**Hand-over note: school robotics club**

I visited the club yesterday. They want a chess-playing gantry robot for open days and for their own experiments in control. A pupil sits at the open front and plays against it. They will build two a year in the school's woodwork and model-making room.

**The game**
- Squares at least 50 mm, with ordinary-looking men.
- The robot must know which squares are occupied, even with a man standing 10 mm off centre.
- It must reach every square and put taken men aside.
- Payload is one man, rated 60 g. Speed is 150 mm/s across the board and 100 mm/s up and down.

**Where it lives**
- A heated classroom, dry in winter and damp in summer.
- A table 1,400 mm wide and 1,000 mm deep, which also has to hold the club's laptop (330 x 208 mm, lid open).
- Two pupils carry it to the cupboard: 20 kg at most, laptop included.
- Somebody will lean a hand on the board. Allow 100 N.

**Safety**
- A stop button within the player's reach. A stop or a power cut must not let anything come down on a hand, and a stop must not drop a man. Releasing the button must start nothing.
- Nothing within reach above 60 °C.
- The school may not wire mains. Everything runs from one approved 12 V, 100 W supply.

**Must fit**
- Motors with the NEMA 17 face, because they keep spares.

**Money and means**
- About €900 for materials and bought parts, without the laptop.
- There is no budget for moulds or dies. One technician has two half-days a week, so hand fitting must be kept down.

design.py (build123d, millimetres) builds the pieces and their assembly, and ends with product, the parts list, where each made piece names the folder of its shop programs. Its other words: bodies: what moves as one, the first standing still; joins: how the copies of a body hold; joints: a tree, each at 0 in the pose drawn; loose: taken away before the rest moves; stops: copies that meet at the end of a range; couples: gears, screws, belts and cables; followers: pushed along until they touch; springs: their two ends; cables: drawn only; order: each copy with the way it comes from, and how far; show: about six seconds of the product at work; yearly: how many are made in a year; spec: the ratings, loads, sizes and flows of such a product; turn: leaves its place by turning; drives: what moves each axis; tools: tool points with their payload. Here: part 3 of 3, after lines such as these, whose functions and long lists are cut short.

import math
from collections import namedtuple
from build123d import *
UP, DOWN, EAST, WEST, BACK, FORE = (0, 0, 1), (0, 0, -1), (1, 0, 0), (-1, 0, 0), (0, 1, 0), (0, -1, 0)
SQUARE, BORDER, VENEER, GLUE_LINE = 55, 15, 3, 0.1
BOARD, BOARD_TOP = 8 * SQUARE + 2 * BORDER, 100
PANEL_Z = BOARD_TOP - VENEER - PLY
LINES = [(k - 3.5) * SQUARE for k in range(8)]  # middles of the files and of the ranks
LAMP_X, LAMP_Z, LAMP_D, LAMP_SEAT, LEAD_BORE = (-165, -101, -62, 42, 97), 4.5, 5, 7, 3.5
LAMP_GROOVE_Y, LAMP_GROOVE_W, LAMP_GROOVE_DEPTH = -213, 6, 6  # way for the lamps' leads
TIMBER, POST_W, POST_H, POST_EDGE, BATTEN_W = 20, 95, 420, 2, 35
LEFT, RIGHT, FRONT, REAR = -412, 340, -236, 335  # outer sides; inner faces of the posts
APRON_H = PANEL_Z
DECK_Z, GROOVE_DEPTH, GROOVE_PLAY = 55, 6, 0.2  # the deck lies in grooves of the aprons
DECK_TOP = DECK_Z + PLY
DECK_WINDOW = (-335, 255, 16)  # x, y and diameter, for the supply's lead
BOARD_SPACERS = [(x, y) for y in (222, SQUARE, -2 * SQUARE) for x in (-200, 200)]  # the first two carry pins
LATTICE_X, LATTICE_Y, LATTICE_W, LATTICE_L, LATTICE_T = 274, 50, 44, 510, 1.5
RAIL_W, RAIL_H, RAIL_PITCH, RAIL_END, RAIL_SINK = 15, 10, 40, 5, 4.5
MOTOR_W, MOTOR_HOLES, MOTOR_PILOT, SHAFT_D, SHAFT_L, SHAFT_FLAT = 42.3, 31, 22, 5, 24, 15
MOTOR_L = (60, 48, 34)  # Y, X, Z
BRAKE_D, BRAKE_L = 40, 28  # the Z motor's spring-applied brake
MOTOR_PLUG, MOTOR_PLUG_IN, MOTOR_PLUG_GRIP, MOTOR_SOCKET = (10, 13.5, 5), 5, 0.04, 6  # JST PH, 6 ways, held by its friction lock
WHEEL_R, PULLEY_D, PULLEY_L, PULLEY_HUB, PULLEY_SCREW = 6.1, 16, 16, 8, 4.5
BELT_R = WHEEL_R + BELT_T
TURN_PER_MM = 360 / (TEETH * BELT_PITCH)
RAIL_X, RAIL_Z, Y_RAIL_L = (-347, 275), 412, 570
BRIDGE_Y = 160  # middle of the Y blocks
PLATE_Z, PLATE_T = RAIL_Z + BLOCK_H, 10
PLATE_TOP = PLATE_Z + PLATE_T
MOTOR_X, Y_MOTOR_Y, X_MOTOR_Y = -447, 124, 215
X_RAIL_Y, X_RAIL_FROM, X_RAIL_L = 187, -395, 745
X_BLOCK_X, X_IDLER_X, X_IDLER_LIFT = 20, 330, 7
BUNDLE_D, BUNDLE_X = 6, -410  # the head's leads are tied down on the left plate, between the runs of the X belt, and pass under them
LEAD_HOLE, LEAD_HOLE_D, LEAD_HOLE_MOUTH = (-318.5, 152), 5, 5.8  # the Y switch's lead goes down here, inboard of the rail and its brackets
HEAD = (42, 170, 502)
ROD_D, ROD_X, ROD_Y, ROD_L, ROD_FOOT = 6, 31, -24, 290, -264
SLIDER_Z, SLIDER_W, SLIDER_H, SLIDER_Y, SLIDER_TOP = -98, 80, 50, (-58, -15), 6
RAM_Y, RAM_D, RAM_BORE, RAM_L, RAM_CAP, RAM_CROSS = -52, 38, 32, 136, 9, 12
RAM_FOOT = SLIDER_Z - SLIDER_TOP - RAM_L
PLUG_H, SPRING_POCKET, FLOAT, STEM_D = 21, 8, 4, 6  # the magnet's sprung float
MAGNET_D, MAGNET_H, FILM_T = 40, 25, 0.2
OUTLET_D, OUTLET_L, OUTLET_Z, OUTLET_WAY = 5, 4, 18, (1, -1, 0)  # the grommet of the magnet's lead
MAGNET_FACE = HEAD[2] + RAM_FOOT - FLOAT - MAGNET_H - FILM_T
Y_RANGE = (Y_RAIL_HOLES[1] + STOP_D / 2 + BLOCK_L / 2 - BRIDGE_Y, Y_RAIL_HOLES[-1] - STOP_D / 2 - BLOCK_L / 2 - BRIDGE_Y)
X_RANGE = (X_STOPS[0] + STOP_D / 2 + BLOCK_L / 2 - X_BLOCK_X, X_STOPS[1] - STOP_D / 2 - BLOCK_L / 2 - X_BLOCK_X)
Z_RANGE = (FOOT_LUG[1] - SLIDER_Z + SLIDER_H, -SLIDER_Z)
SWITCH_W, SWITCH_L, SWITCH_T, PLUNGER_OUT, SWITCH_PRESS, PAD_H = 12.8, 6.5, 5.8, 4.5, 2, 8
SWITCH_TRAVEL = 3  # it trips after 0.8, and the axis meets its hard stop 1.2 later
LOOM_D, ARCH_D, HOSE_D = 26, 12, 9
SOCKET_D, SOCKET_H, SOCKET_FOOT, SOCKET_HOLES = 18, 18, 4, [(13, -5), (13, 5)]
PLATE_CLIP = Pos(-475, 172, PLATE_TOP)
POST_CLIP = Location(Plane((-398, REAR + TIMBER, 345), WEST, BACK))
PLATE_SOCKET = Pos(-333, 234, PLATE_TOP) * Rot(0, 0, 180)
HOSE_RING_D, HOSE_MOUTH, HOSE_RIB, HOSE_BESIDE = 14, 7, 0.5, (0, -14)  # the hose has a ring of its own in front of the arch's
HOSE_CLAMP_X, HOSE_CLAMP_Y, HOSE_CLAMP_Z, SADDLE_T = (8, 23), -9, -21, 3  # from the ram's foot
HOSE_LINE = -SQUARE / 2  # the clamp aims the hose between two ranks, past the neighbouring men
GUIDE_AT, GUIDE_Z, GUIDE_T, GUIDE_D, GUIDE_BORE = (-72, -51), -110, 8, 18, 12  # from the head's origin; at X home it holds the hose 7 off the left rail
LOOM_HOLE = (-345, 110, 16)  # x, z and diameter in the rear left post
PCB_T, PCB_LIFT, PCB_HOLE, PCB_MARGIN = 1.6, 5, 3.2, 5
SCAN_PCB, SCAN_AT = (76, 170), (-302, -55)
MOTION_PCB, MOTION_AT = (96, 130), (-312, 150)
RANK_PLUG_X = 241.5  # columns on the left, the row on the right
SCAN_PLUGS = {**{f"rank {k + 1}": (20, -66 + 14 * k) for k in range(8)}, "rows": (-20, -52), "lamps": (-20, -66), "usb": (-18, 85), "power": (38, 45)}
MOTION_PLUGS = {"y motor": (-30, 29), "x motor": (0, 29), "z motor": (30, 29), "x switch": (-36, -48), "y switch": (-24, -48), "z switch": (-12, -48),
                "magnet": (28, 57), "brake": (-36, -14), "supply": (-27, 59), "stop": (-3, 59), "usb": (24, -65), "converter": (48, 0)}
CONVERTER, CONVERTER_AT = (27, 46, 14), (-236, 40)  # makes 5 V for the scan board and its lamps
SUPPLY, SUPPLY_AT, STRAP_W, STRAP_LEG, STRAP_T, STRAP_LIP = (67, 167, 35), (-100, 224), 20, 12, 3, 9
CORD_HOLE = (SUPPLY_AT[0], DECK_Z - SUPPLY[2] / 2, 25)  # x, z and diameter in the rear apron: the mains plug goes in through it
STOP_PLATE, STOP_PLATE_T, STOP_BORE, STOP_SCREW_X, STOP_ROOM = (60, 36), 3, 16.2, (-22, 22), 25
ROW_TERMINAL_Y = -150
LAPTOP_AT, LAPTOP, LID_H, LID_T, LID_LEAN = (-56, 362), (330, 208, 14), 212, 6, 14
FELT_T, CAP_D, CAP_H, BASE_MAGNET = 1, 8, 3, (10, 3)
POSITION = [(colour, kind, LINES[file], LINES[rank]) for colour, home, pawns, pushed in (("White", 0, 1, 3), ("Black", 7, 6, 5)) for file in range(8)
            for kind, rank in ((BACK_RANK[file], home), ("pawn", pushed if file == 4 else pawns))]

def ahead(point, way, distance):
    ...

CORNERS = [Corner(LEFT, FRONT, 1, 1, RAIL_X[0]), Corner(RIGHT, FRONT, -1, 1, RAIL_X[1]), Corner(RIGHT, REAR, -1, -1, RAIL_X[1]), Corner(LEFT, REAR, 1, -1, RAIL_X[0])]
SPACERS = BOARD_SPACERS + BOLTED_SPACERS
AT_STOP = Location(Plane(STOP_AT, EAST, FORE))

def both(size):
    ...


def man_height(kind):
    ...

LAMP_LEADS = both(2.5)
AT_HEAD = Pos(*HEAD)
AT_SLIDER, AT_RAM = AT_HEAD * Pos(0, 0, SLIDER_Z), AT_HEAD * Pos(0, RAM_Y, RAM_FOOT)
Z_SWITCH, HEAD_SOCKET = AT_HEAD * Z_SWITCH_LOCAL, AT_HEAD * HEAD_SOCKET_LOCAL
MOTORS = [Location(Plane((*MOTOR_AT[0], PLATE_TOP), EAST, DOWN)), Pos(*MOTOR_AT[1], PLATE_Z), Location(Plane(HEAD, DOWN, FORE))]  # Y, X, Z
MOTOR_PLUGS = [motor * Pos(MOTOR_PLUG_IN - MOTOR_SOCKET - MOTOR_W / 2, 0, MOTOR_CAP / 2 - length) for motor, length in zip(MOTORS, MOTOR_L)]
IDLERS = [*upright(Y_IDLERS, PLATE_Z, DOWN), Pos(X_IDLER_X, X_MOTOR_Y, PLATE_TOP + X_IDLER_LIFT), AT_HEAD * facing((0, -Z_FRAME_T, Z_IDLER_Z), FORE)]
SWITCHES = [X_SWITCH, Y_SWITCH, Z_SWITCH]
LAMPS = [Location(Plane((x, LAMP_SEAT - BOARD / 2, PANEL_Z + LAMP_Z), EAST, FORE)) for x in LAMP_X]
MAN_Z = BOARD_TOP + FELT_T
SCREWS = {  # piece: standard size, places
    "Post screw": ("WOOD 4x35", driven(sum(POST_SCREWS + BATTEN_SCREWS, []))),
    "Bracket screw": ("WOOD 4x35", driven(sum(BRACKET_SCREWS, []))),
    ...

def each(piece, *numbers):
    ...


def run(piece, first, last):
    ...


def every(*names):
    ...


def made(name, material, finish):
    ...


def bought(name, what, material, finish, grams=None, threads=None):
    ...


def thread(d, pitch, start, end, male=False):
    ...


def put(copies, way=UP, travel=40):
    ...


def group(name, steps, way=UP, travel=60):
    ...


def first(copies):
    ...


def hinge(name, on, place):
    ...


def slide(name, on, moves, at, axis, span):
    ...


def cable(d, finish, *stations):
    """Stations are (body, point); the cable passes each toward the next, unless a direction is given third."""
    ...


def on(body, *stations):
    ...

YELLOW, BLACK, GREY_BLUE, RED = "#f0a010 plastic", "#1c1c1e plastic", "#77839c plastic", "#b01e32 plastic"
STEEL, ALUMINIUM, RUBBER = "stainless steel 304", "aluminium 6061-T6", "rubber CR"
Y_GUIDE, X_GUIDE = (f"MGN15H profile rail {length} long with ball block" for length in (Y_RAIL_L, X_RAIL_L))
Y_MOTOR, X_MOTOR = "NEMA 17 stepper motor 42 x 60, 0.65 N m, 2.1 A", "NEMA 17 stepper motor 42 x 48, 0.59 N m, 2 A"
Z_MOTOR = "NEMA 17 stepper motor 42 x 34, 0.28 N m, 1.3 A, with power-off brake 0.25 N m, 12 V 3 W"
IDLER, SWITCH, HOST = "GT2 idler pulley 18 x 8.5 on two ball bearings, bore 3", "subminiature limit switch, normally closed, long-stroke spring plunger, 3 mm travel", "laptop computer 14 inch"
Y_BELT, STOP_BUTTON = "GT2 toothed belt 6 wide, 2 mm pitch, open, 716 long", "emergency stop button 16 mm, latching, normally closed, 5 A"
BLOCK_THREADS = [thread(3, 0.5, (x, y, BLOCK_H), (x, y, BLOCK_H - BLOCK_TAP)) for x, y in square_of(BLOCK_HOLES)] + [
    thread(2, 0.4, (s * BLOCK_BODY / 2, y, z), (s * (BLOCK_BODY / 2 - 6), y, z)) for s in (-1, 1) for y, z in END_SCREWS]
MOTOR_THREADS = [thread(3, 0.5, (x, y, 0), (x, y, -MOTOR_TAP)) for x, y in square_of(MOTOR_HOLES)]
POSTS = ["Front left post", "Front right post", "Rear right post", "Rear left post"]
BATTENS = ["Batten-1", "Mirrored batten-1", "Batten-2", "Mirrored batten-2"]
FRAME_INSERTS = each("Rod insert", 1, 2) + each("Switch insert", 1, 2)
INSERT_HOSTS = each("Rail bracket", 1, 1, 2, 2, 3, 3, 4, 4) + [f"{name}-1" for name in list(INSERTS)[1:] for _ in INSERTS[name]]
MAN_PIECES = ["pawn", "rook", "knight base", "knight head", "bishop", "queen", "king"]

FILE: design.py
PIECES = {name: piece for entry in [
    *[made(n, "pine", "pine") for n in POSTS + ["Batten", "Mirrored batten", "Left apron", "Right apron", "Front apron", "Rear apron", "Bearer"]],
    made("Deck", "plywood", "#8c8c88 paint"), made("Shelf", "plywood", "plywood"), made("Ledge", "plywood", "plywood"), made("Spacer", "beech", "beech"), made("Board panel", "plywood", "#3a2a26 paint"),
    made("Light square", "plywood", "#e2a640 paint"), made("Dark square", "plywood", "#8e5230 paint"),  # they move with damp as little as their panel, so the board stays flat
    made("Border", "cherry", "#cf7024 paint"),
    *[{f"{colour} {n}": {"folder": n.replace(" ", "_"), "material": "maple", "finish": finish}} for colour, finish in (("White", "maple"), ("Black", "#24140f paint"))
      for n in MAN_PIECES],  # Black's are stained under the varnish, not painted
    made("Cap", "free-cutting steel 11SMnPb30", "nickel"), made("Felt", "felt", "#3a3028 felt"), made("Release film", "PET", "clear"), made("Float spring", "stainless steel 304", STEEL),
    made("Left plate", ALUMINIUM, "aluminium"), made("Right plate", ALUMINIUM, "aluminium"), made("Axle bush", ALUMINIUM, "aluminium"),
    made("Lattice strip", "aluminium 5052-H32", "aluminium"), made("Stop plate", "aluminium 5052-H32", "aluminium"),
    made("Rail bracket", "PETG", GREY_BLUE), *[made(n, "PETG", YELLOW) for n in ("Belt anchor", "Carriage", "Z frame", "Slider")],
    *[made(n, "PETG", BLACK) for n in ("Ram", "Ram plug", "Switch pad", "Loom clip", "Loom socket", "Head socket", "Hose guide", "Hose clamp", "Supply strap")],
    *[made(n, "FR4", "#1d5a38 plastic") for n in ("Rank board", "Scan board", "Motion board")],
    bought("Y rail", Y_GUIDE, "bearing steel 100Cr6", STEEL, 600), bought("Y block", Y_GUIDE, "bearing steel 100Cr6", STEEL, 80, BLOCK_THREADS), bought("Y block end", Y_GUIDE, "acetal (POM)", RED),
    bought("X rail", X_GUIDE, "bearing steel 100Cr6", STEEL, 790), bought("X block", X_GUIDE, "bearing steel 100Cr6", STEEL, 80, BLOCK_THREADS), bought("X block end", X_GUIDE, "acetal (POM)", RED),
    bought("Y motor", Y_MOTOR, "steel DC01", "#262624 paint", 380, MOTOR_THREADS), bought("Y rotor", Y_MOTOR, "steel C45", STEEL, 120),
    bought("X motor", X_MOTOR, "steel DC01", "#262624 paint", 290, MOTOR_THREADS), bought("X rotor", X_MOTOR, "steel C45", STEEL, 90),
    bought("Z motor", Z_MOTOR, "steel DC01", "#262624 paint", 320, MOTOR_THREADS), bought("Z rotor", Z_MOTOR, "steel C45", STEEL, 55),
    bought("Pulley", "GT2 pulley, 20 teeth, 2 mm pitch, bore 5", ALUMINIUM, "aluminium", threads=[thread(3, 0.5, (PULLEY_D / 2, 0, PULLEY_SCREW), (SHAFT_D / 2, 0, PULLEY_SCREW))]),
    bought("Idler", IDLER, ALUMINIUM, "aluminium"), bought("Idler sleeve", IDLER, "bearing steel 100Cr6", STEEL),
    bought("Y belt", Y_BELT, RUBBER, "black rubber"), bought("Y belt loop", Y_BELT, RUBBER, "black rubber"),  # one belt, drawn as its fixed run and its travelling bight
    bought("X belt", "GT2 toothed belt 6 wide, 2 mm pitch, open, 1594 long", RUBBER, "black rubber"), bought("Z belt", "GT2 toothed belt 6 wide, 2 mm pitch, open, 580 long", RUBBER, "black rubber"),
    bought("Guide rod", "hardened and ground shaft 6 h6 x 290", "hardened shaft steel", "chrome"), bought("Ball bushing", "linear ball bushing LM6LUU", "bearing steel 100Cr6", STEEL, 16),
    bought("Electromagnet", "holding electromagnet 40 x 25, 12 V 6 W", "mild steel S235", "nickel", 185, [thread(5, 0.8, (0, 0, MAGNET_H), (0, 0, MAGNET_H - 12))]),
    bought("Magnet stem", "shoulder screw ISO 7379 6 x 25, M5", "alloy steel 42CrMo4", "blackened steel", threads=[thread(5, 0.8, (0, 0, 0), (0, 0, -9.5), True)]),
    bought("Home switch", SWITCH, "PBT-GF30", BLACK), bought("Switch plunger", SWITCH, "acetal (POM)", RED),
    bought("Power supply", "enclosed desktop power supply, class II, fused, C8 inlet, 100-240 V to 12 V 8.5 A 100 W", "PC-ABS V0", BLACK, 550),
    bought("Converter", "potted converter 12 V to 5 V, 3 A, 46 x 27 x 14", "PC-ABS V0", BLACK, 35),
    bought("Stop button", STOP_BUTTON, "PC", "#d02018 plastic", threads=[thread(16, 1, (0, 0, 0), (0, 0, -12), True)]),
    bought("Stop button nut", "ring nut M16 x 1", "PA6", BLACK, threads=[thread(16, 1, (0, 0, 0), (0, 0, 4))]),
    bought("Row terminal", "lever terminal block, 9 ways", "PA6", "#f06a38 plastic"),
    bought("Laptop", HOST, "PC-ABS", "#2c3038 plastic", 1300), bought("Laptop screen", HOST, "glass", "#86bdf0 plastic", 120),
    bought("Stop bush", "nylon spacer 8 x 3.2 x 3", "PA6", "#d8d8d0 plastic"), bought("Board spacer", "nylon spacer 6 x 3.2 x 5", "PA6", "#d8d8d0 plastic"),
    bought("Idler spacer", "aluminium spacer 8 x 3.2 x 7", ALUMINIUM, "aluminium"), bought("Idler washer", "large washer ISO 7093 M3, 9 x 3.2 x 0.8", STEEL, STEEL),
    *[bought(n, "cable tie 2.5 x 100", "PA6", BLACK) for n in ("Belt tie", "X belt tie", "Bundle tie")], bought("Motor plug", "crimp plug JST PH, 6 ways, 2 A", "PA6", "#ece8dc plastic"),
    bought("Post dowel", "fluted beech dowel 8 x 30", "beech", "beech"), bought("Knight dowel", "beech dowel 4 x 16", "beech", "beech"),
    bought("Lamp", "LED indicator lamp, red, 5 mm barrel, 20 mA", "PC", "#ff3050 plastic"),
    {"Base magnet": {"bought": "MAGNET 10x3"}, "Locating pin": {"bought": "ISO2338 3x12"}, "Insert": {"bought": "INSERT M3x6"},
     "Rod insert": {"bought": "INSERT M3x6"}, "Anchor insert": {"bought": "INSERT M3x6"}, "Switch insert": {"bought": "INSERT M2x4"},
     "Tension washer": {"bought": "ISO7089 M4"}, "Washer": {"bought": "ISO7089 M3"}, "Tension nut": {"bought": "ISO10511 M4"}, "Idler lock nut": {"bought": "ISO10511 M3"},
     "Jack nut": {"bought": "ISO10511 M3"}, "Nut": {"bought": "ISO4032 M3"}},
    {name: {"bought": size} for name, (size, _) in SCREWS.items()},  # metal threads without a lock nut take medium thread-locker
] for name, piece in entry.items()}

# Each chessman: its turned body, its top (the body or a knight's head), and the square under it
Man = namedtuple("Man", "number body top square")
CHESSMEN = []
for number, (colour, kind, x, y) in enumerate(POSITION, 1):
    nth = sum(p[:2] == (colour, kind) for p in POSITION[:number])
    file, rank = LINES.index(x), LINES.index(y)
    body, top = (f"{colour} {kind}{part * (kind == 'knight')}-{nth}" for part in (" base", " head"))
    CHESSMEN.append(Man(number, body, top, f"{('Dark', 'Light')[(file + rank) % 2]} square-{4 * file + rank // 2 + 1}"))
KNIGHT_MEN = [m for m in CHESSMEN if m.body != m.top]

MOVE_FROM, MOVE_LENGTH, MOVE_LIFT, MOVE_ANGLE = (LINES[3], LINES[6]), 2 * SQUARE, 110, 2
MOVED = CHESSMEN[POSITION.index(("Black", "pawn", *MOVE_FROM))]
MOVE_CENTRE = [MOVE_FROM[0] + MOVE_LENGTH / 2 / math.tan(math.radians(MOVE_ANGLE / 2)), MOVE_FROM[1] - MOVE_LENGTH / 2, BOARD_TOP]
TOOL = (HEAD[0], HEAD[1] + RAM_Y, MAGNET_FACE)
OVER_X, OVER_Y, ON_PAWN = MOVE_FROM[0] - TOOL[0], MOVE_FROM[1] - TOOL[1], MAN_Z + man_height("pawn") + CAP_H - MAGNET_FACE


def inserts(*hosts):
    return [f"Insert-{n}" for n, host in enumerate(INSERT_HOSTS, 1) if host in hosts]


def man_steps(m):
    head = [put(f"Knight dowel-{KNIGHT_MEN.index(m) + 1}"), put(m.top)] if m in KNIGHT_MEN else []
    return group(f"man {m.number}", [first(m.body), *head, put(f"Cap-{m.number}"), put(f"Base magnet-{m.number}", DOWN), put(f"Felt-{m.number}", DOWN)], UP, 20)


def post_steps(k):
    inward, outward = (0, CORNERS[k].in_y, 0), (0, -CORNERS[k].in_y, 0)
    return [*group(POSTS[k].lower(), [first(POSTS[k] + "-1"), put(run("Post dowel", 2 * k + 1, 2 * k + 2), inward), put(BATTENS[k], inward)], outward),
            put(run("Post screw", 2 * k + 1, 2 * k + 2), outward), put(run("Post screw", 2 * k + 9, 2 * k + 10), (-CORNERS[k].in_x, 0, 0)),
            *group(f"bracket {k + 1}", [first(f"Rail bracket-{k + 1}"), put(inserts(f"Rail bracket-{k + 1}"))], inward), put(run("Bracket screw", 2 * k + 1, 2 * k + 2), inward)]


def guide(axis, n, screw, along):
    """A rail with its block, as it is sold."""
    return group(f"{axis} guide {n}", [first([f"{axis} rail-{n}", f"{axis} block-{n}", *each(f"{axis} block end", 2 * n - 1, 2 * n)]),
                                       put(each("End cap screw", screw, screw + 1), ahead((0, 0, 0), along, -1), 15), put(each("End cap screw", screw + 2, screw + 3), along, 15)])


def idler(n):
    return [f"Idler-{n}", f"Idler sleeve-{n}"]


def switch(n):
    return [f"Home switch-{n}", f"Switch plunger-{n}"]


ORDER = [
    *group("deck", [first("Deck-1"), put(run("Spacer", 1, len(SPACERS))), put(every("Spacer screw"), DOWN), put(each("Locating pin", 1, 2)),
                    put("Power supply-1", DOWN), put(each("Supply strap", 1, 2), DOWN, 50), put(every("Strap screw")),
                    put(run("Board spacer", 1, 8)), put(["Scan board-1", "Motion board-1"]), put("Converter-1"), put(every("Board screw")), put("Lattice strip-1"),
                    put(run("Spacer bolt", 1, 3), UP, 50), put(run("Washer", 1, 3), DOWN), put(run("Nut", 3, 5), DOWN), put("Row terminal-1")]),
    put("Left apron-1", WEST), put("Right apron-1", EAST), put("Front apron-1", FORE),
    *group("rear", [first("Rear apron-1"), put(each("Bearer", 1, 2), BACK), put(every("Bearer screw"), FORE, 60)], BACK),
    *[step for k in range(4) for step in post_steps(k)],
    put("Shelf-1"), put(every("Shelf screw")), put("Ledge-1"),
    *group("stop", [first("Stop plate-1"), put("Stop button-1", FORE), put("Stop button nut-1", BACK)], FORE), put(every("Stop plate screw"), FORE),
    put("Loom clip-1", BACK), put(every("Post clip screw"), BACK),
    *group("chessboard", [first("Board panel-1"), *[put([f"{shade} square-{n + 1}" for n in range(32) if n // 4 % 2 == odd]) for shade in ("Dark", "Light") for odd in (0, 1)],
                          put(each("Border", 1, 3)), put(each("Border", 2, 4)),
                          put(run("Lamp", 1, len(LAMP_X)), FORE), put(run("Rank board", 1, 8), DOWN), put(every("Rank board screw"), DOWN)]),
    *guide("Y", 1, 1, BACK), *guide("Y", 2, 5, BACK),
    put(run("Rail screw", 1, 4)), put(run("Stop bush", 1, 4)), put(run("Stop screw", 1, 4)),
    *[step for n, way, inward in ((1, FORE, BACK), (2, BACK, FORE)) for step in (
        *group(f"anchor {n}", [first(f"Belt anchor-{n}"), put(f"Anchor insert-{n}", WEST), put(f"Tension nut-{n}", inward)]), put(f"Tension washer-{n}", way), put(f"Tension screw-{n}", way, 50))],
    *group("left end", [first("Left plate-1"), put(["Y motor-1", "Y rotor-1"]), put(run("Motor screw", 1, 4), DOWN), put("Pulley-1", DOWN), put("Pulley set screw-1", EAST, 10),
                        put(["X motor-1", "X rotor-1"], DOWN), put(run("Motor screw", 5, 8)), put("Pulley-2"), put("Pulley set screw-2", EAST, 10),
                        put("Switch pad-1"), put(switch(1)), put(each("Switch screw", 1, 2)), put("Switch pad-2", DOWN), put(switch(2), DOWN), put(each("Switch screw", 3, 4), DOWN),
                        put(["Loom clip-2", "Loom socket-1"]), put(run("Loom screw", 1, 4)), put(each("Motor plug", 1, 2), WEST, 15),
                        put(every("Y idler axle")), put(idler(1), DOWN), put(idler(2), DOWN), put(each("Idler lock nut", 1, 2), DOWN), {"put": ["Bundle tie-1"], "in_place": "tied"}]),
    put(run("Block screw", 1, 4)), {"put": ["Y belt-1"], "in_place": "threaded"}, {"put": ["Y belt loop-1"], "in_place": "threaded"}, put(every("Anchor set screw"), WEST, 10),
    *group("right end", [first("Right plate-1"), put("Idler spacer-1"), put(idler(3)), put("X idler axle-1"), put("Nut-1", DOWN)]), put(run("Block screw", 5, 8)),
    *guide("X", 1, 9, EAST), put(run("Rail screw", 5, 8)), put(each("Stop bush", 5, 6)), put(each("Stop screw", 5, 6)), put("Nut-2", DOWN),
    *group("carriage", [first("Carriage-1"), put(inserts("Carriage-1"), FORE)]), put(every("Carriage screw")), {"put": ["X belt-1"], "in_place": "threaded"},
    {"put": each("X belt tie", 1, 2), "in_place": "tied"},
    *group("head", [first("Z frame-1"), put(inserts("Z frame-1")[:2]), put(inserts("Z frame-1")[2:], BACK), put(FRAME_INSERTS, FORE),
                    put(["Z motor-1", "Z rotor-1"], BACK), put(every("Z motor screw"), FORE), put("Pulley-3", FORE), put("Pulley set screw-3", DOWN, 10), put("Motor plug-3", UP, 15),
                    put("Jack nut-1", BACK), put("Axle bush-1", BACK), put("Jack screw-1", UP, 30), put("Idler washer-1", FORE), put(idler(4), FORE), put("Z idler axle-1", FORE), put("Idler lock nut-3", BACK),
                    put(switch(3), FORE), put(every("Z switch screw"), FORE),
                    *group("slider", [first("Slider-1"), put(each("Ball bushing", 1, 2), DOWN),
                                      *group("ram", [first("Ram-1"), put(inserts("Ram-1")),
                                                     *group("magnet", [first("Ram plug-1"), put(inserts("Ram plug-1"), FORE), put("Magnet stem-1"), put("Float spring-1", DOWN),
                                                                       put("Electromagnet-1", DOWN), put("Release film-1", DOWN)], DOWN),
                                                     put("Hose clamp-1", OUTLET_WAY), put("Plug screw-1", FORE)], DOWN),
                                      put(every("Ram screw"))], FORE),
                    put(each("Guide rod", 1, 2), UP, ROD_L + 10), put(every("Rod set screw"), FORE), {"put": ["Z belt-1"], "in_place": "threaded"}, {"put": each("Belt tie", 1, 2), "in_place": "tied"},
                    put("Head socket-1"), put(each("Loom screw", 5, 6)), put("Hose guide-1", WEST), put(every("Guide screw"), BACK)], FORE),
    put(every("Head screw"), FORE), put(["Laptop-1", "Laptop screen-1"]),
    *[step for m in CHESSMEN for step in man_steps(m)],
]

CONNECTOR_H = 8
PCB_TOP = DECK_TOP + PCB_LIFT + PCB_T


def plug(board_at, plugs, name, z=CONNECTOR_H):
    return board_at[0] + plugs[name][0], board_at[1] + plugs[name][1], PCB_TOP + z


def scan(name, z=CONNECTOR_H):
    return plug(SCAN_AT, SCAN_PLUGS, name, z)


def motion(name, z=CONNECTOR_H):
    return plug(MOTION_AT, MOTION_PLUGS, name, z)


def point(place, *local):
    return tuple((place * Pos(*local)).position)


def motor_plug(n):
    return point(MOTOR_PLUGS[n], -MOTOR_PLUG[0], 0, 0)


def switch_tail(n, y=5):
    return point(SWITCHES[n], -PLUNGER_OUT - SWITCH_L - 3, y, SWITCH_T / 2)


TRUNK = (LOOM_HOLE[0], REAR - 60, LOOM_HOLE[1])  # where the leads gather into the loom
POST_EYE, PLATE_EYE = point(POST_CLIP, 0, 0, LOOM_D / 2), point(PLATE_CLIP, 0, 0, LOOM_D / 2)
FAN = ahead(PLATE_EYE, EAST, 12)  # where they part again on the left plate
ARCH_FOOT, ARCH_HEAD = point(PLATE_SOCKET, 0, 0, 6), point(HEAD_SOCKET, 0, 0, 2)
SUPPLY_Z, RANK_PLUG_Z, LATTICE_TOP = CORD_HOLE[1], PANEL_Z + CONNECTOR_H, APRON_H + LATTICE_T
CORD_GRIP = (CORD_HOLE[0], REAR + 15, SUPPLY_Z)
HOSE_HEAD, HOSE_EYE = point(HEAD_SOCKET, *HOSE_BESIDE, 2), point(AT_HEAD, *GUIDE_AT, GUIDE_Z + GUIDE_T / 2)
HOSE_IN, HOSE_FOOT = (point(AT_RAM, x, HOSE_LINE, HOSE_CLAMP_Z) for x in HOSE_CLAMP_X)
OUTLET = point(AT_RAM, *(Vector(OUTLET_WAY).normalized() * (MAGNET_D / 2 + OUTLET_L) + Vector(0, 0, OUTLET_Z - MAGNET_H - FLOAT)))
BRAKE_LEAD = point(MOTORS[2], -BRAKE_D / 2, 0, -MOTOR_L[2] - BRAKE_L / 2)
BLUE, WHITE, SCARLET, DARK = "#6f7fd0 plastic", "#dcd6cc plastic", "#a83a30 plastic", "black rubber"

# Mains: 100-240 V by a detachable cord to the enclosed, double-insulated supply, which has its own fuse; nothing else carries mains or needs an earth.
# 12 V, 8.5 A: supply -> motion board terminal -> 5 A fuse -> stop button (normally closed) -> relay, 6 A -> motor rail. It feeds three A4988 drivers with stick-on heat sinks
#   (Y and X at 1.4 A peak a phase, Z at 0.9 A) and the Z brake (0.25 A, by a MOSFET that lifts it only while the drivers are enabled). Leads 0.34 mm2.
# Plugs: motors JST XH, 4 ways, 3 A; home switches JST XH, 2 ways; brake JST VH, 2 ways, 10 A; magnet Micro-Fit 3.0, 2 ways, 5 A. A lead fits only sockets of its own pin-out.
# The relay holds itself from the motor rail. The stop button drops it, and releasing the button starts nothing: only a fresh start command from the player pulls it in.
#   The controller reads the motor rail at its abort input, stops stepping when the rail falls, and homes before it moves again.
# The magnet (0.5 A, by a MOSFET with a flyback diode) takes the fused 12 V ahead of the stop button, so that a stop drops no man.
#   So do the motion board's controller, which makes its own 5 V, and the converter, which feeds the scan board and its lamps with 5 V, 0.5 A. A USB lead from the laptop to each board carries only data.
#   After 20 s on, stopped or not, a timer circuit on the motion board, outside the firmware, chops the magnet's MOSFET at 60% (1 kHz): the man stays on, and the magnet stays cool enough for its PETG seat and for a hand.
# Y and X motor, Y and X home switch: motion board -> trunk -> braided loom -> left plate.
# Z motor, Z brake, Z home switch, magnet: on from there by the arch to the head; the magnet last by the hose.
# Reed matrix: scan board -> row cable -> row terminal -> each rank board's right plug; its eight columns come back from the left plug.
# Lamps: scan board, each by its own resistor. There is no encoder or fan.
# A jacketed lead is drawn as one cable, and the ties that hold the looms in their clips and sockets aren't drawn
CABLES = [
    cable(12, DARK, *on("frame", ((CORD_HOLE[0], SUPPLY_AT[1] + SUPPLY[1] / 2, SUPPLY_Z), BACK), (CORD_GRIP, BACK))),  # the cord's C7 plug
    cable(5.5, DARK, *on("frame", (CORD_GRIP, BACK), (ahead(CORD_GRIP, BACK, 15), BACK), ((CORD_HOLE[0], REAR + 150, 3), BACK))),
    cable(4, DARK, *on("frame", ((SUPPLY_AT[0], SUPPLY_AT[1] - SUPPLY[1] / 2, SUPPLY_Z), FORE), ((-150, 100, 35), WEST), ((-290, 220, 30), BACK), ((*DECK_WINDOW[:2], DECK_Z + 4), UP),
                       ((DECK_WINDOW[0] - 4, 236, 82), FORE), (ahead(motion("supply", 5), BACK, 4), FORE))),
    *[cable(2.2, SCARLET, *on("frame", (point(AT_STOP, 4 * side, 0, STOP_PLATE_T - 33), BACK), ((-366 + 1.5 * side, -150, DECK_TOP + 4), BACK), ((-366 + 1.5 * side, 205, DECK_TOP + 4), BACK),
                             ((-342, 236 - 1.5 * side, DECK_TOP + 4), EAST), (ahead(ahead(motion("stop", 5), BACK, 4), EAST, -2.5 * side), FORE))) for side in (-1, 1)],
    *[cable(3, finish, *on("frame", (motion(name), UP), (ahead(ahead(motion(name), UP, 30 + 2 * k), BACK, 25), BACK), (ahead(TRUNK, EAST, k - 3), BACK)))
      for k, (name, finish) in enumerate((("y motor", DARK), ("brake", BLUE), ("x switch", WHITE), ("y switch", WHITE), ("x motor", DARK), ("z switch", SCARLET), ("z motor", DARK), ("magnet", SCARLET)))],
    cable(ARCH_D, DARK, *on("frame", (TRUNK, BACK), ((LOOM_HOLE[0], REAR + TIMBER + 2, LOOM_HOLE[1]), BACK), ((-342, 400, 160), UP), ((-340, 368, 290), UP), (ahead(POST_EYE, EAST, 12), WEST))),
    cable(LOOM_D, DARK, *on("frame", (ahead(POST_EYE, EAST, 12), WEST), (ahead(POST_EYE, WEST, 15), WEST), ((-560, 240, 345), (-1, -1.2, 0)), ((-720, 110, 385), (-1, 0, 0.7))),
          *on("bridge", ((-640, 170, 456), EAST), (ahead(PLATE_EYE, WEST, 15), EAST), (FAN, EAST))),
    cable(4, DARK, *on("bridge", (ahead(PLATE_EYE, WEST, 20), UP), ((-499, 150, 486), FORE), (motor_plug(0), EAST))),
    cable(4, DARK, *on("bridge", (ahead(PLATE_EYE, WEST, 20), DOWN), ((-499, 195, 400), (0, 1, -1)), (motor_plug(1), EAST))),
    cable(2, WHITE, *on("bridge", (FAN, EAST), ((-400, 166, 445), EAST), (switch_tail(0, -5), EAST))),

    cable(2, WHITE, *on("bridge", (FAN, EAST), ((-420, 160, PLATE_TOP + 3), EAST), ((-334, 156, PLATE_TOP + 7), EAST), ((*LEAD_HOLE, PLATE_TOP), DOWN), ((*LEAD_HOLE, PLATE_Z), DOWN),
                        (ahead(switch_tail(1), FORE, 20), BACK), (switch_tail(1), BACK))),
    cable(BUNDLE_D, DARK, *on("bridge", (FAN, EAST), *[((BUNDLE_X, X_MOTOR_Y + y, PLATE_TOP + BUNDLE_D / 2), BACK) for y in (-BELT_R, BELT_R)],
                              ((-380, 256, 446), EAST), ((-345, 256, 444), EAST), ((-312, 246, 442), FORE), (ARCH_FOOT, WEST))),
    cable(ARCH_D, "#4a4642 plastic", *on("bridge", (ARCH_FOOT, UP), (ahead(ARCH_FOOT, UP, 25), UP), ((-290, 228, 640), (0.45, -0.05, 1))),
          *on("carriage", ((-45, 166, 660), (0.7, -0.1, -1)), (ahead(ARCH_HEAD, UP, 30), DOWN), (ARCH_HEAD, DOWN))),
    cable(4, WHITE, *on("carriage", (ARCH_HEAD, DOWN), ((-6, 178, 518), BACK), ((15, 200, 546), (1, 0, 0.5)), (motor_plug(2), DOWN))),
    cable(2.5, BLUE, *on("carriage", (ARCH_HEAD, DOWN), ((-9, 176, 514), BACK), ((22, 218, 534), (1, 0, 0.4)), (BRAKE_LEAD, DOWN))),
    cable(3, SCARLET, *on("carriage", (ARCH_HEAD, DOWN), ((ARCH_HEAD[0], (ARCH_HEAD[1] + HOSE_HEAD[1]) / 2, 522), FORE), (HOSE_HEAD, UP))),
    cable(2, DARK, *on("carriage", (ARCH_HEAD, DOWN), ((-6, 142, 517), FORE), ((1, 131, 523), EAST), (switch_tail(2, -5), DOWN))),
    # The hose is held at both ends and slides in its guide; its loop over the head gives the slack for the whole stroke
    # It bows out only below the guide, where it passes under the left rail at X home
    cable(HOSE_D, DARK, *on("carriage", (HOSE_HEAD, UP), (ahead(HOSE_HEAD, UP, SOCKET_H), UP), ((20, 141, 598), UP), ((-7, 138, 626), WEST), ((-33, 138, 597), DOWN),
                            ((-24, 126, 490), (0, -0.1, -1)), (HOSE_EYE, (-0.25, -0.05, -1)), ((-72, 104, 312), (0, -0.1, -1))),
          *on("slider", (ahead(HOSE_IN, WEST, 25), (1, 0, -0.15)), (HOSE_IN, EAST), (HOSE_FOOT, EAST))),
    *[cable(1.2, finish, *on("slider", (ahead(HOSE_FOOT, UP, side), EAST), (ahead(HOSE_FOOT, (7 - side, 1, 6), 1), UP)), *on("magnet", (ahead(OUTLET, DOWN, side), ahead((0, 0, 0), OUTLET_WAY, -1))))
      for side, finish in zip(both(1.4), (SCARLET, DARK))],
    *[cable(3, finish, *on("frame", ((-RANK_PLUG_X, y, RANK_PLUG_Z), UP), ((-256, y + 6 * (-1) ** k, 106), WEST), ((-292 - 5 * (k % 3), (y + scan(f"rank {k + 1}")[1]) / 2 + 8, 100 + 3 * (k % 2))), (scan(f"rank {k + 1}"), DOWN)))
      for k, (y, finish) in enumerate(zip(LINES, (BLUE, BLUE, BLUE, BLUE, WHITE, BLUE, WHITE, SCARLET)))],
    *[cable(2.5, DARK, *on("frame", ((RANK_PLUG_X, y, RANK_PLUG_Z), UP), ((258, y + 8 * (1 if k == 0 else -1), 103), EAST), *[(LATTICE_X + 14 * (-1) ** (j + k), along, LATTICE_TOP + 3 + k % 3) for j, along in enumerate(range(int(y) - 35, -120, -60))],
                           ((LATTICE_X - 10 + 2.8 * k, ROW_TERMINAL_Y + (-20 if k == 0 else 20), LATTICE_TOP + 5), BACK if k == 0 else FORE))) for k, y in enumerate(LINES)],
    cable(4, BLUE, *on("frame", ((LATTICE_X - 13, ROW_TERMINAL_Y - 15, LATTICE_TOP + 5), WEST), ((243, -165, 82), (-0.5, 0, -1)), ((200, -165, 70), WEST), ((-240, -165, 70), WEST), ((-300, -140, 96), (-1, 1, 0)), (scan("rows"), DOWN))),
    *[cable(1, finish, *on("frame", (point(lamp, 0.7 * lead, 0, -4), BACK), (point(lamp, 0.7 * lead, 0, -11), BACK), ((x - 8, LAMP_GROOVE_Y + lead, PANEL_Z + 3), WEST),
                           ((-BOARD / 2 - 5, LAMP_GROOVE_Y + lead, PANEL_Z + 3), WEST), ((-300 + lead, -170, 92), (-0.5, 1, 0)), (ahead(scan("lamps"), EAST, pin), DOWN)))
      for k, (x, lamp) in enumerate(zip(LAMP_X, LAMPS)) for lead, pin, finish in zip(LAMP_LEADS, (2.5 * (k - 2.5), 2.5 * 2.5), (SCARLET, DARK))],
    cable(4, DARK, *on("frame", (scan("usb", 4), BACK), ((-345, 70, 100), BACK), ((-290, 260, 98), BACK), ((-262, 470, 91), BACK), ((LAPTOP_AT[0] - LAPTOP[0] / 2, 530, APRON_H + 7), EAST))),
    cable(2.5, SCARLET, *on("frame", (motion("converter", 4), EAST), ((CONVERTER_AT[0], CONVERTER_AT[1] + CONVERTER[1] / 2, DECK_TOP + CONVERTER[2] / 2), FORE))),
    cable(2.5, SCARLET, *on("frame", ((CONVERTER_AT[0], CONVERTER_AT[1] - CONVERTER[1] / 2, DECK_TOP + CONVERTER[2] / 2), FORE), (scan("power", 4), WEST))),
    cable(4, DARK, *on("frame", (motion("usb", 4), FORE), ((-272, 55, 88), EAST), ((-256, 90, 80), BACK), ((-255, 205, 90), BACK), ((-268, 280, 93), BACK), ((-250, 460, 91), BACK), ((LAPTOP_AT[0] - LAPTOP[0] / 2, 505, APRON_H + 7), EAST))),
]

product = {
    "name": "Chess-playing gantry robot",
    "yearly": 2,
    "pieces": PIECES,
    "bodies": {
        "frame": [],
        "bridge": ["Left plate-1", "Right plate-1", "X rail-1", *each("Y block", 1, 2), *run("Y block end", 1, 4), "Y motor-1", "X motor-1", *run("End cap screw", 1, 8), *run("Idler sleeve", 1, 3), "Idler spacer-1",
                   *each("Idler lock nut", 1, 2), *each("Nut", 1, 2), "X belt-1", "Y belt loop-1", *each("Home switch", 1, 2), *each("Switch pad", 1, 2), "Loom clip-2", "Loom socket-1", "Bundle tie-1", *each("Motor plug", 1, 2),
                   *each("Stop bush", 5, 6), *each("Stop screw", 5, 6), *run("Rail screw", 5, 8), *run("Loom screw", 1, 4), *every("Block screw", "Motor screw", "Y idler axle", "X idler axle", "Switch screw")],
        "carriage": ["Carriage-1", *each("X belt tie", 1, 2), "X block-1", *each("X block end", 1, 2), "Z frame-1", "Z motor-1", "Z belt-1", *each("Guide rod", 1, 2), "Idler sleeve-4", "Idler lock nut-3", "Home switch-3",
                     "Head socket-1", "Hose guide-1", "Motor plug-3", "Axle bush-1", "Idler washer-1", "Jack nut-1", *every("Jack screw", "Guide screw"),
                     *run("End cap screw", 9, 12), *inserts("Carriage-1", "Z frame-1"), *FRAME_INSERTS, *each("Loom screw", 5, 6), *every("Carriage screw", "Head screw", "Z motor screw", "Z idler axle", "Rod set screw", "Z switch screw")],
        "slider": ["Slider-1", *each("Ball bushing", 1, 2), *each("Belt tie", 1, 2), "Ram-1", "Ram plug-1", "Hose clamp-1", "Float spring-1", *inserts("Ram-1", "Ram plug-1"), *every("Ram screw", "Plug screw")],
        "magnet": ["Electromagnet-1", "Magnet stem-1", "Release film-1"],
        "y rotor": ["Y rotor-1", "Pulley-1", "Pulley set screw-1"],
        "x rotor": ["X rotor-1", "Pulley-2", "Pulley set screw-2"],
        "z rotor": ["Z rotor-1", "Pulley-3", "Pulley set screw-3"],
        "front y idler": ["Idler-1"], "rear y idler": ["Idler-2"], "x idler": ["Idler-3"], "z idler": ["Idler-4"],
        "x switch": ["Switch plunger-1"], "y switch": ["Switch plunger-2"], "z switch": ["Switch plunger-3"],
        "pawn": [MOVED.body, f"Cap-{MOVED.number}", f"Base magnet-{MOVED.number}", f"Felt-{MOVED.number}"],
    },
    "joins": [
        *[[f"Post dowel-{2 * k + n}", other, "glue"] for k in range(4) for n in (1, 2) for other in (POSTS[k] + "-1", BATTENS[k])],
        *[[POSTS[k] + "-1", BATTENS[k], "glue"] for k in range(4)],
        *[[f"{post}-1", f"{post.split()[0]} apron-1", "glue"] for post in POSTS],
        *[[batten, f"{post.split()[1].title()} apron-1", "glue"] for post, batten in zip(POSTS, BATTENS)],
        *[[leaf, "Board panel-1", "glue"] for leaf in run("Dark square", 1, 32) + run("Light square", 1, 32) + run("Border", 1, 4) + run("Lamp", 1, len(LAMP_X))],
        *[["Board panel-1", under, "rests"] for under in ["Front apron-1", *run("Spacer", 1, len(BOARD_SPACERS))]],
        *[[f"Locating pin-{n}", f"Spacer-{n}", "glue"] for n in (1, 2)],
        *[[f"{part}-{m.number}", wood, "glue"] for m in CHESSMEN for part, wood in (("Cap", m.top), ("Base magnet", m.body), ("Felt", m.body))],
        *[[f"Knight dowel-{n}", wood, "glue"] for n, m in enumerate(KNIGHT_MEN, 1) for wood in (m.body, m.top)], *[[m.top, m.body, "glue"] for m in KNIGHT_MEN],
        *[[f"Felt-{m.number}", m.square, "rests"] for m in CHESSMEN if m != MOVED],
        *[[f"Insert-{n}", host, "press"] for n, host in enumerate(INSERT_HOSTS, 1)],  # all inserts are melted in with a hot tip, and hold by their knurl
        *[[insert, "Z frame-1", "press"] for insert in FRAME_INSERTS],
        *[[f"Ball bushing-{n}", "Slider-1", "glue"] for n in (1, 2)],
        *[[f"Anchor insert-{n}", f"Belt anchor-{n}", "press"] for n in (1, 2)],
        ["Converter-1", "Deck-1", "glue"], ["Release film-1", "Electromagnet-1", "glue"], ["Row terminal-1", "Lattice strip-1", "glue"], ["Ledge-1", "Shelf-1", "glue"], ["Laptop-1", "Shelf-1", "rests"],
        *[[f"X belt tie-{n}", "Carriage-1", "tie"] for n in (1, 2)], ["Bundle tie-1", "Left plate-1", "tie"],
        *[[f"Belt tie-{n}", "Slider-1", "tie"] for n in (1, 2)], *[[f"Motor plug-{n}", f"{axis} motor-1", "press"] for n, axis in enumerate("YXZ", 1)],
    ],
    "joints": [
        slide("y", "frame", "bridge", (RAIL_X[0], BRIDGE_Y, RAIL_Z + RAIL_H), BACK, Y_RANGE),
        slide("x", "bridge", "carriage", (X_BLOCK_X, X_RAIL_Y, PLATE_TOP + RAIL_H), EAST, X_RANGE),
        slide("z", "carriage", "slider", (HEAD[0], HEAD[1] + ROD_Y, HEAD[2] + SLIDER_Z - SLIDER_H / 2), UP, Z_RANGE),
        slide("float", "slider", "magnet", AT_RAM.position, UP, (0, FLOAT)),
        *[hinge(name, body, place) for name, body, place in zip(("y rotor", "x rotor", "z rotor"), ("bridge", "bridge", "carriage"), MOTORS)],
        *[hinge(name, body, place) for name, body, place in zip(("front y idler", "rear y idler", "x idler", "z idler"), ("bridge", "bridge", "bridge", "carriage"), IDLERS)],
        *[slide(name, body, name, (place * Pos(0, 0, SWITCH_T / 2)).position, -Plane(place).x_dir, (0, SWITCH_TRAVEL)) for name, body, place in zip(("x switch", "y switch", "z switch"), ("bridge", "bridge", "carriage"), SWITCHES)],
        {"name": "move", "type": "turn-slide", "on": "frame", "moves": "pawn", "at": MOVE_CENTRE, "axis": list(UP), "range": {"slide": [0, MOVE_LIFT], "turn": [0, MOVE_ANGLE]}, "loose": True},
    ],
    "stops": [
        {"joint": "y", "at": Y_RANGE[0], "between": ["Y block end-1", "Stop bush-1"]}, {"joint": "y", "at": Y_RANGE[1], "between": ["Y block end-2", "Stop bush-3"]},
        {"joint": "x", "at": X_RANGE[0], "between": ["X block end-1", "Stop bush-5"]}, {"joint": "x", "at": X_RANGE[1], "between": ["X block end-2", "Stop bush-6"]},
        *[{"joint": "z", "at": end, "between": ["Slider-1", "Z frame-1"]} for end in Z_RANGE],
        {"joint": "float", "at": 0, "between": ["Magnet stem-1", "Ram plug-1"]}, {"joint": "float", "at": FLOAT, "between": ["Electromagnet-1", "Ram plug-1"]},
    ],
    "couples": [
        {"follows": "front y idler", "drive": "y", "between": ["Idler-1", "Y belt-1"], "friction": True},
        {"follows": "rear y idler", "drive": "y", "between": ["Idler-2", "Y belt-1"], "friction": True},
        {"follows": "y rotor", "drive": "y", "ratio": -TURN_PER_MM, "between": ["Pulley-1", "Y belt-1"], "belt": "Y belt loop-1"},
        {"follows": "x rotor", "drive": "x", "ratio": TURN_PER_MM, "between": ["Pulley-2", "Carriage-1"], "belt": "X belt-1"},
        {"follows": "x idler", "drive": "x rotor", "between": ["Idler-3", "Pulley-2"], "belt": "X belt-1"},
        {"follows": "z rotor", "drive": "z", "ratio": -TURN_PER_MM, "between": ["Pulley-3", "Slider-1"], "belt": "Z belt-1"},
        {"follows": "z idler", "drive": "z rotor", "between": ["Idler-4", "Pulley-3"], "belt": "Z belt-1"},
    ],
    "followers": [{"joint": name, "between": [f"Switch plunger-{n}", striker], "toward": -1} for n, name, striker in ((1, "x switch", "X block end-1"), (2, "y switch", "Rear left post-1"), (3, "z switch", "Slider-1"))],
    "springs": [{"copy": "Float spring-1", "from": ["magnet", [*TOOL[:2], HEAD[2] + RAM_FOOT - FLOAT]], "to": ["slider", [*TOOL[:2], HEAD[2] + RAM_FOOT + SPRING_POCKET]]}],
    # Belt pull on 20 teeth in microsteps: 1.4 A peak gives 0.29 N m on X and Y, 0.9 A gives 0.135 on Z; two thirds of it are rated.
    "drives": [{"joint": "y", "by": ["Y motor-1", "Y rotor-1"], "rated": 30, "peak": 46, "speed": 150, "brake": False},
               {"joint": "x", "by": ["X motor-1", "X rotor-1"], "rated": 30, "peak": 46, "speed": 150, "brake": False},
               {"joint": "z", "by": ["Z motor-1", "Z rotor-1"], "rated": 14, "peak": 21, "speed": 100, "brake": True}],
    "tools": [{"on": "Release film-1", "at": list(TOOL), "payload_kg": 0.06}],  # the magnet pulls about 2.4 N on a cap; the king, the heaviest man, weighs 19 g
    "cables": CABLES,
    "order": ORDER,
    "show": [
        {"light": True, "move": {"x": OVER_X, "y": OVER_Y}, "seconds": 0.7},
        {"move": {"z": ON_PAWN}, "seconds": 0.9},
        {"move": {"z": ON_PAWN + MOVE_LIFT, "move.slide": MOVE_LIFT}, "seconds": 1.1},
        {"move": {"y": OVER_Y - MOVE_LENGTH, "move.turn": MOVE_ANGLE}, "seconds": 0.9},
        {"move": {"z": ON_PAWN, "move.slide": 0}, "seconds": 1.1},
        {"move": {"z": 40}, "seconds": 1.2},
        {"move": {"x": X_RANGE[0], "y": Y_RANGE[1], "z": Z_RANGE[1]}, "seconds": 2},
    ],
    "spec": {"grams": 17500, "volts": 12, "watts": 100, "mates": [["Left plate-1", "NEMA 17"], ["Z frame-1", "NEMA 17"]]},
}
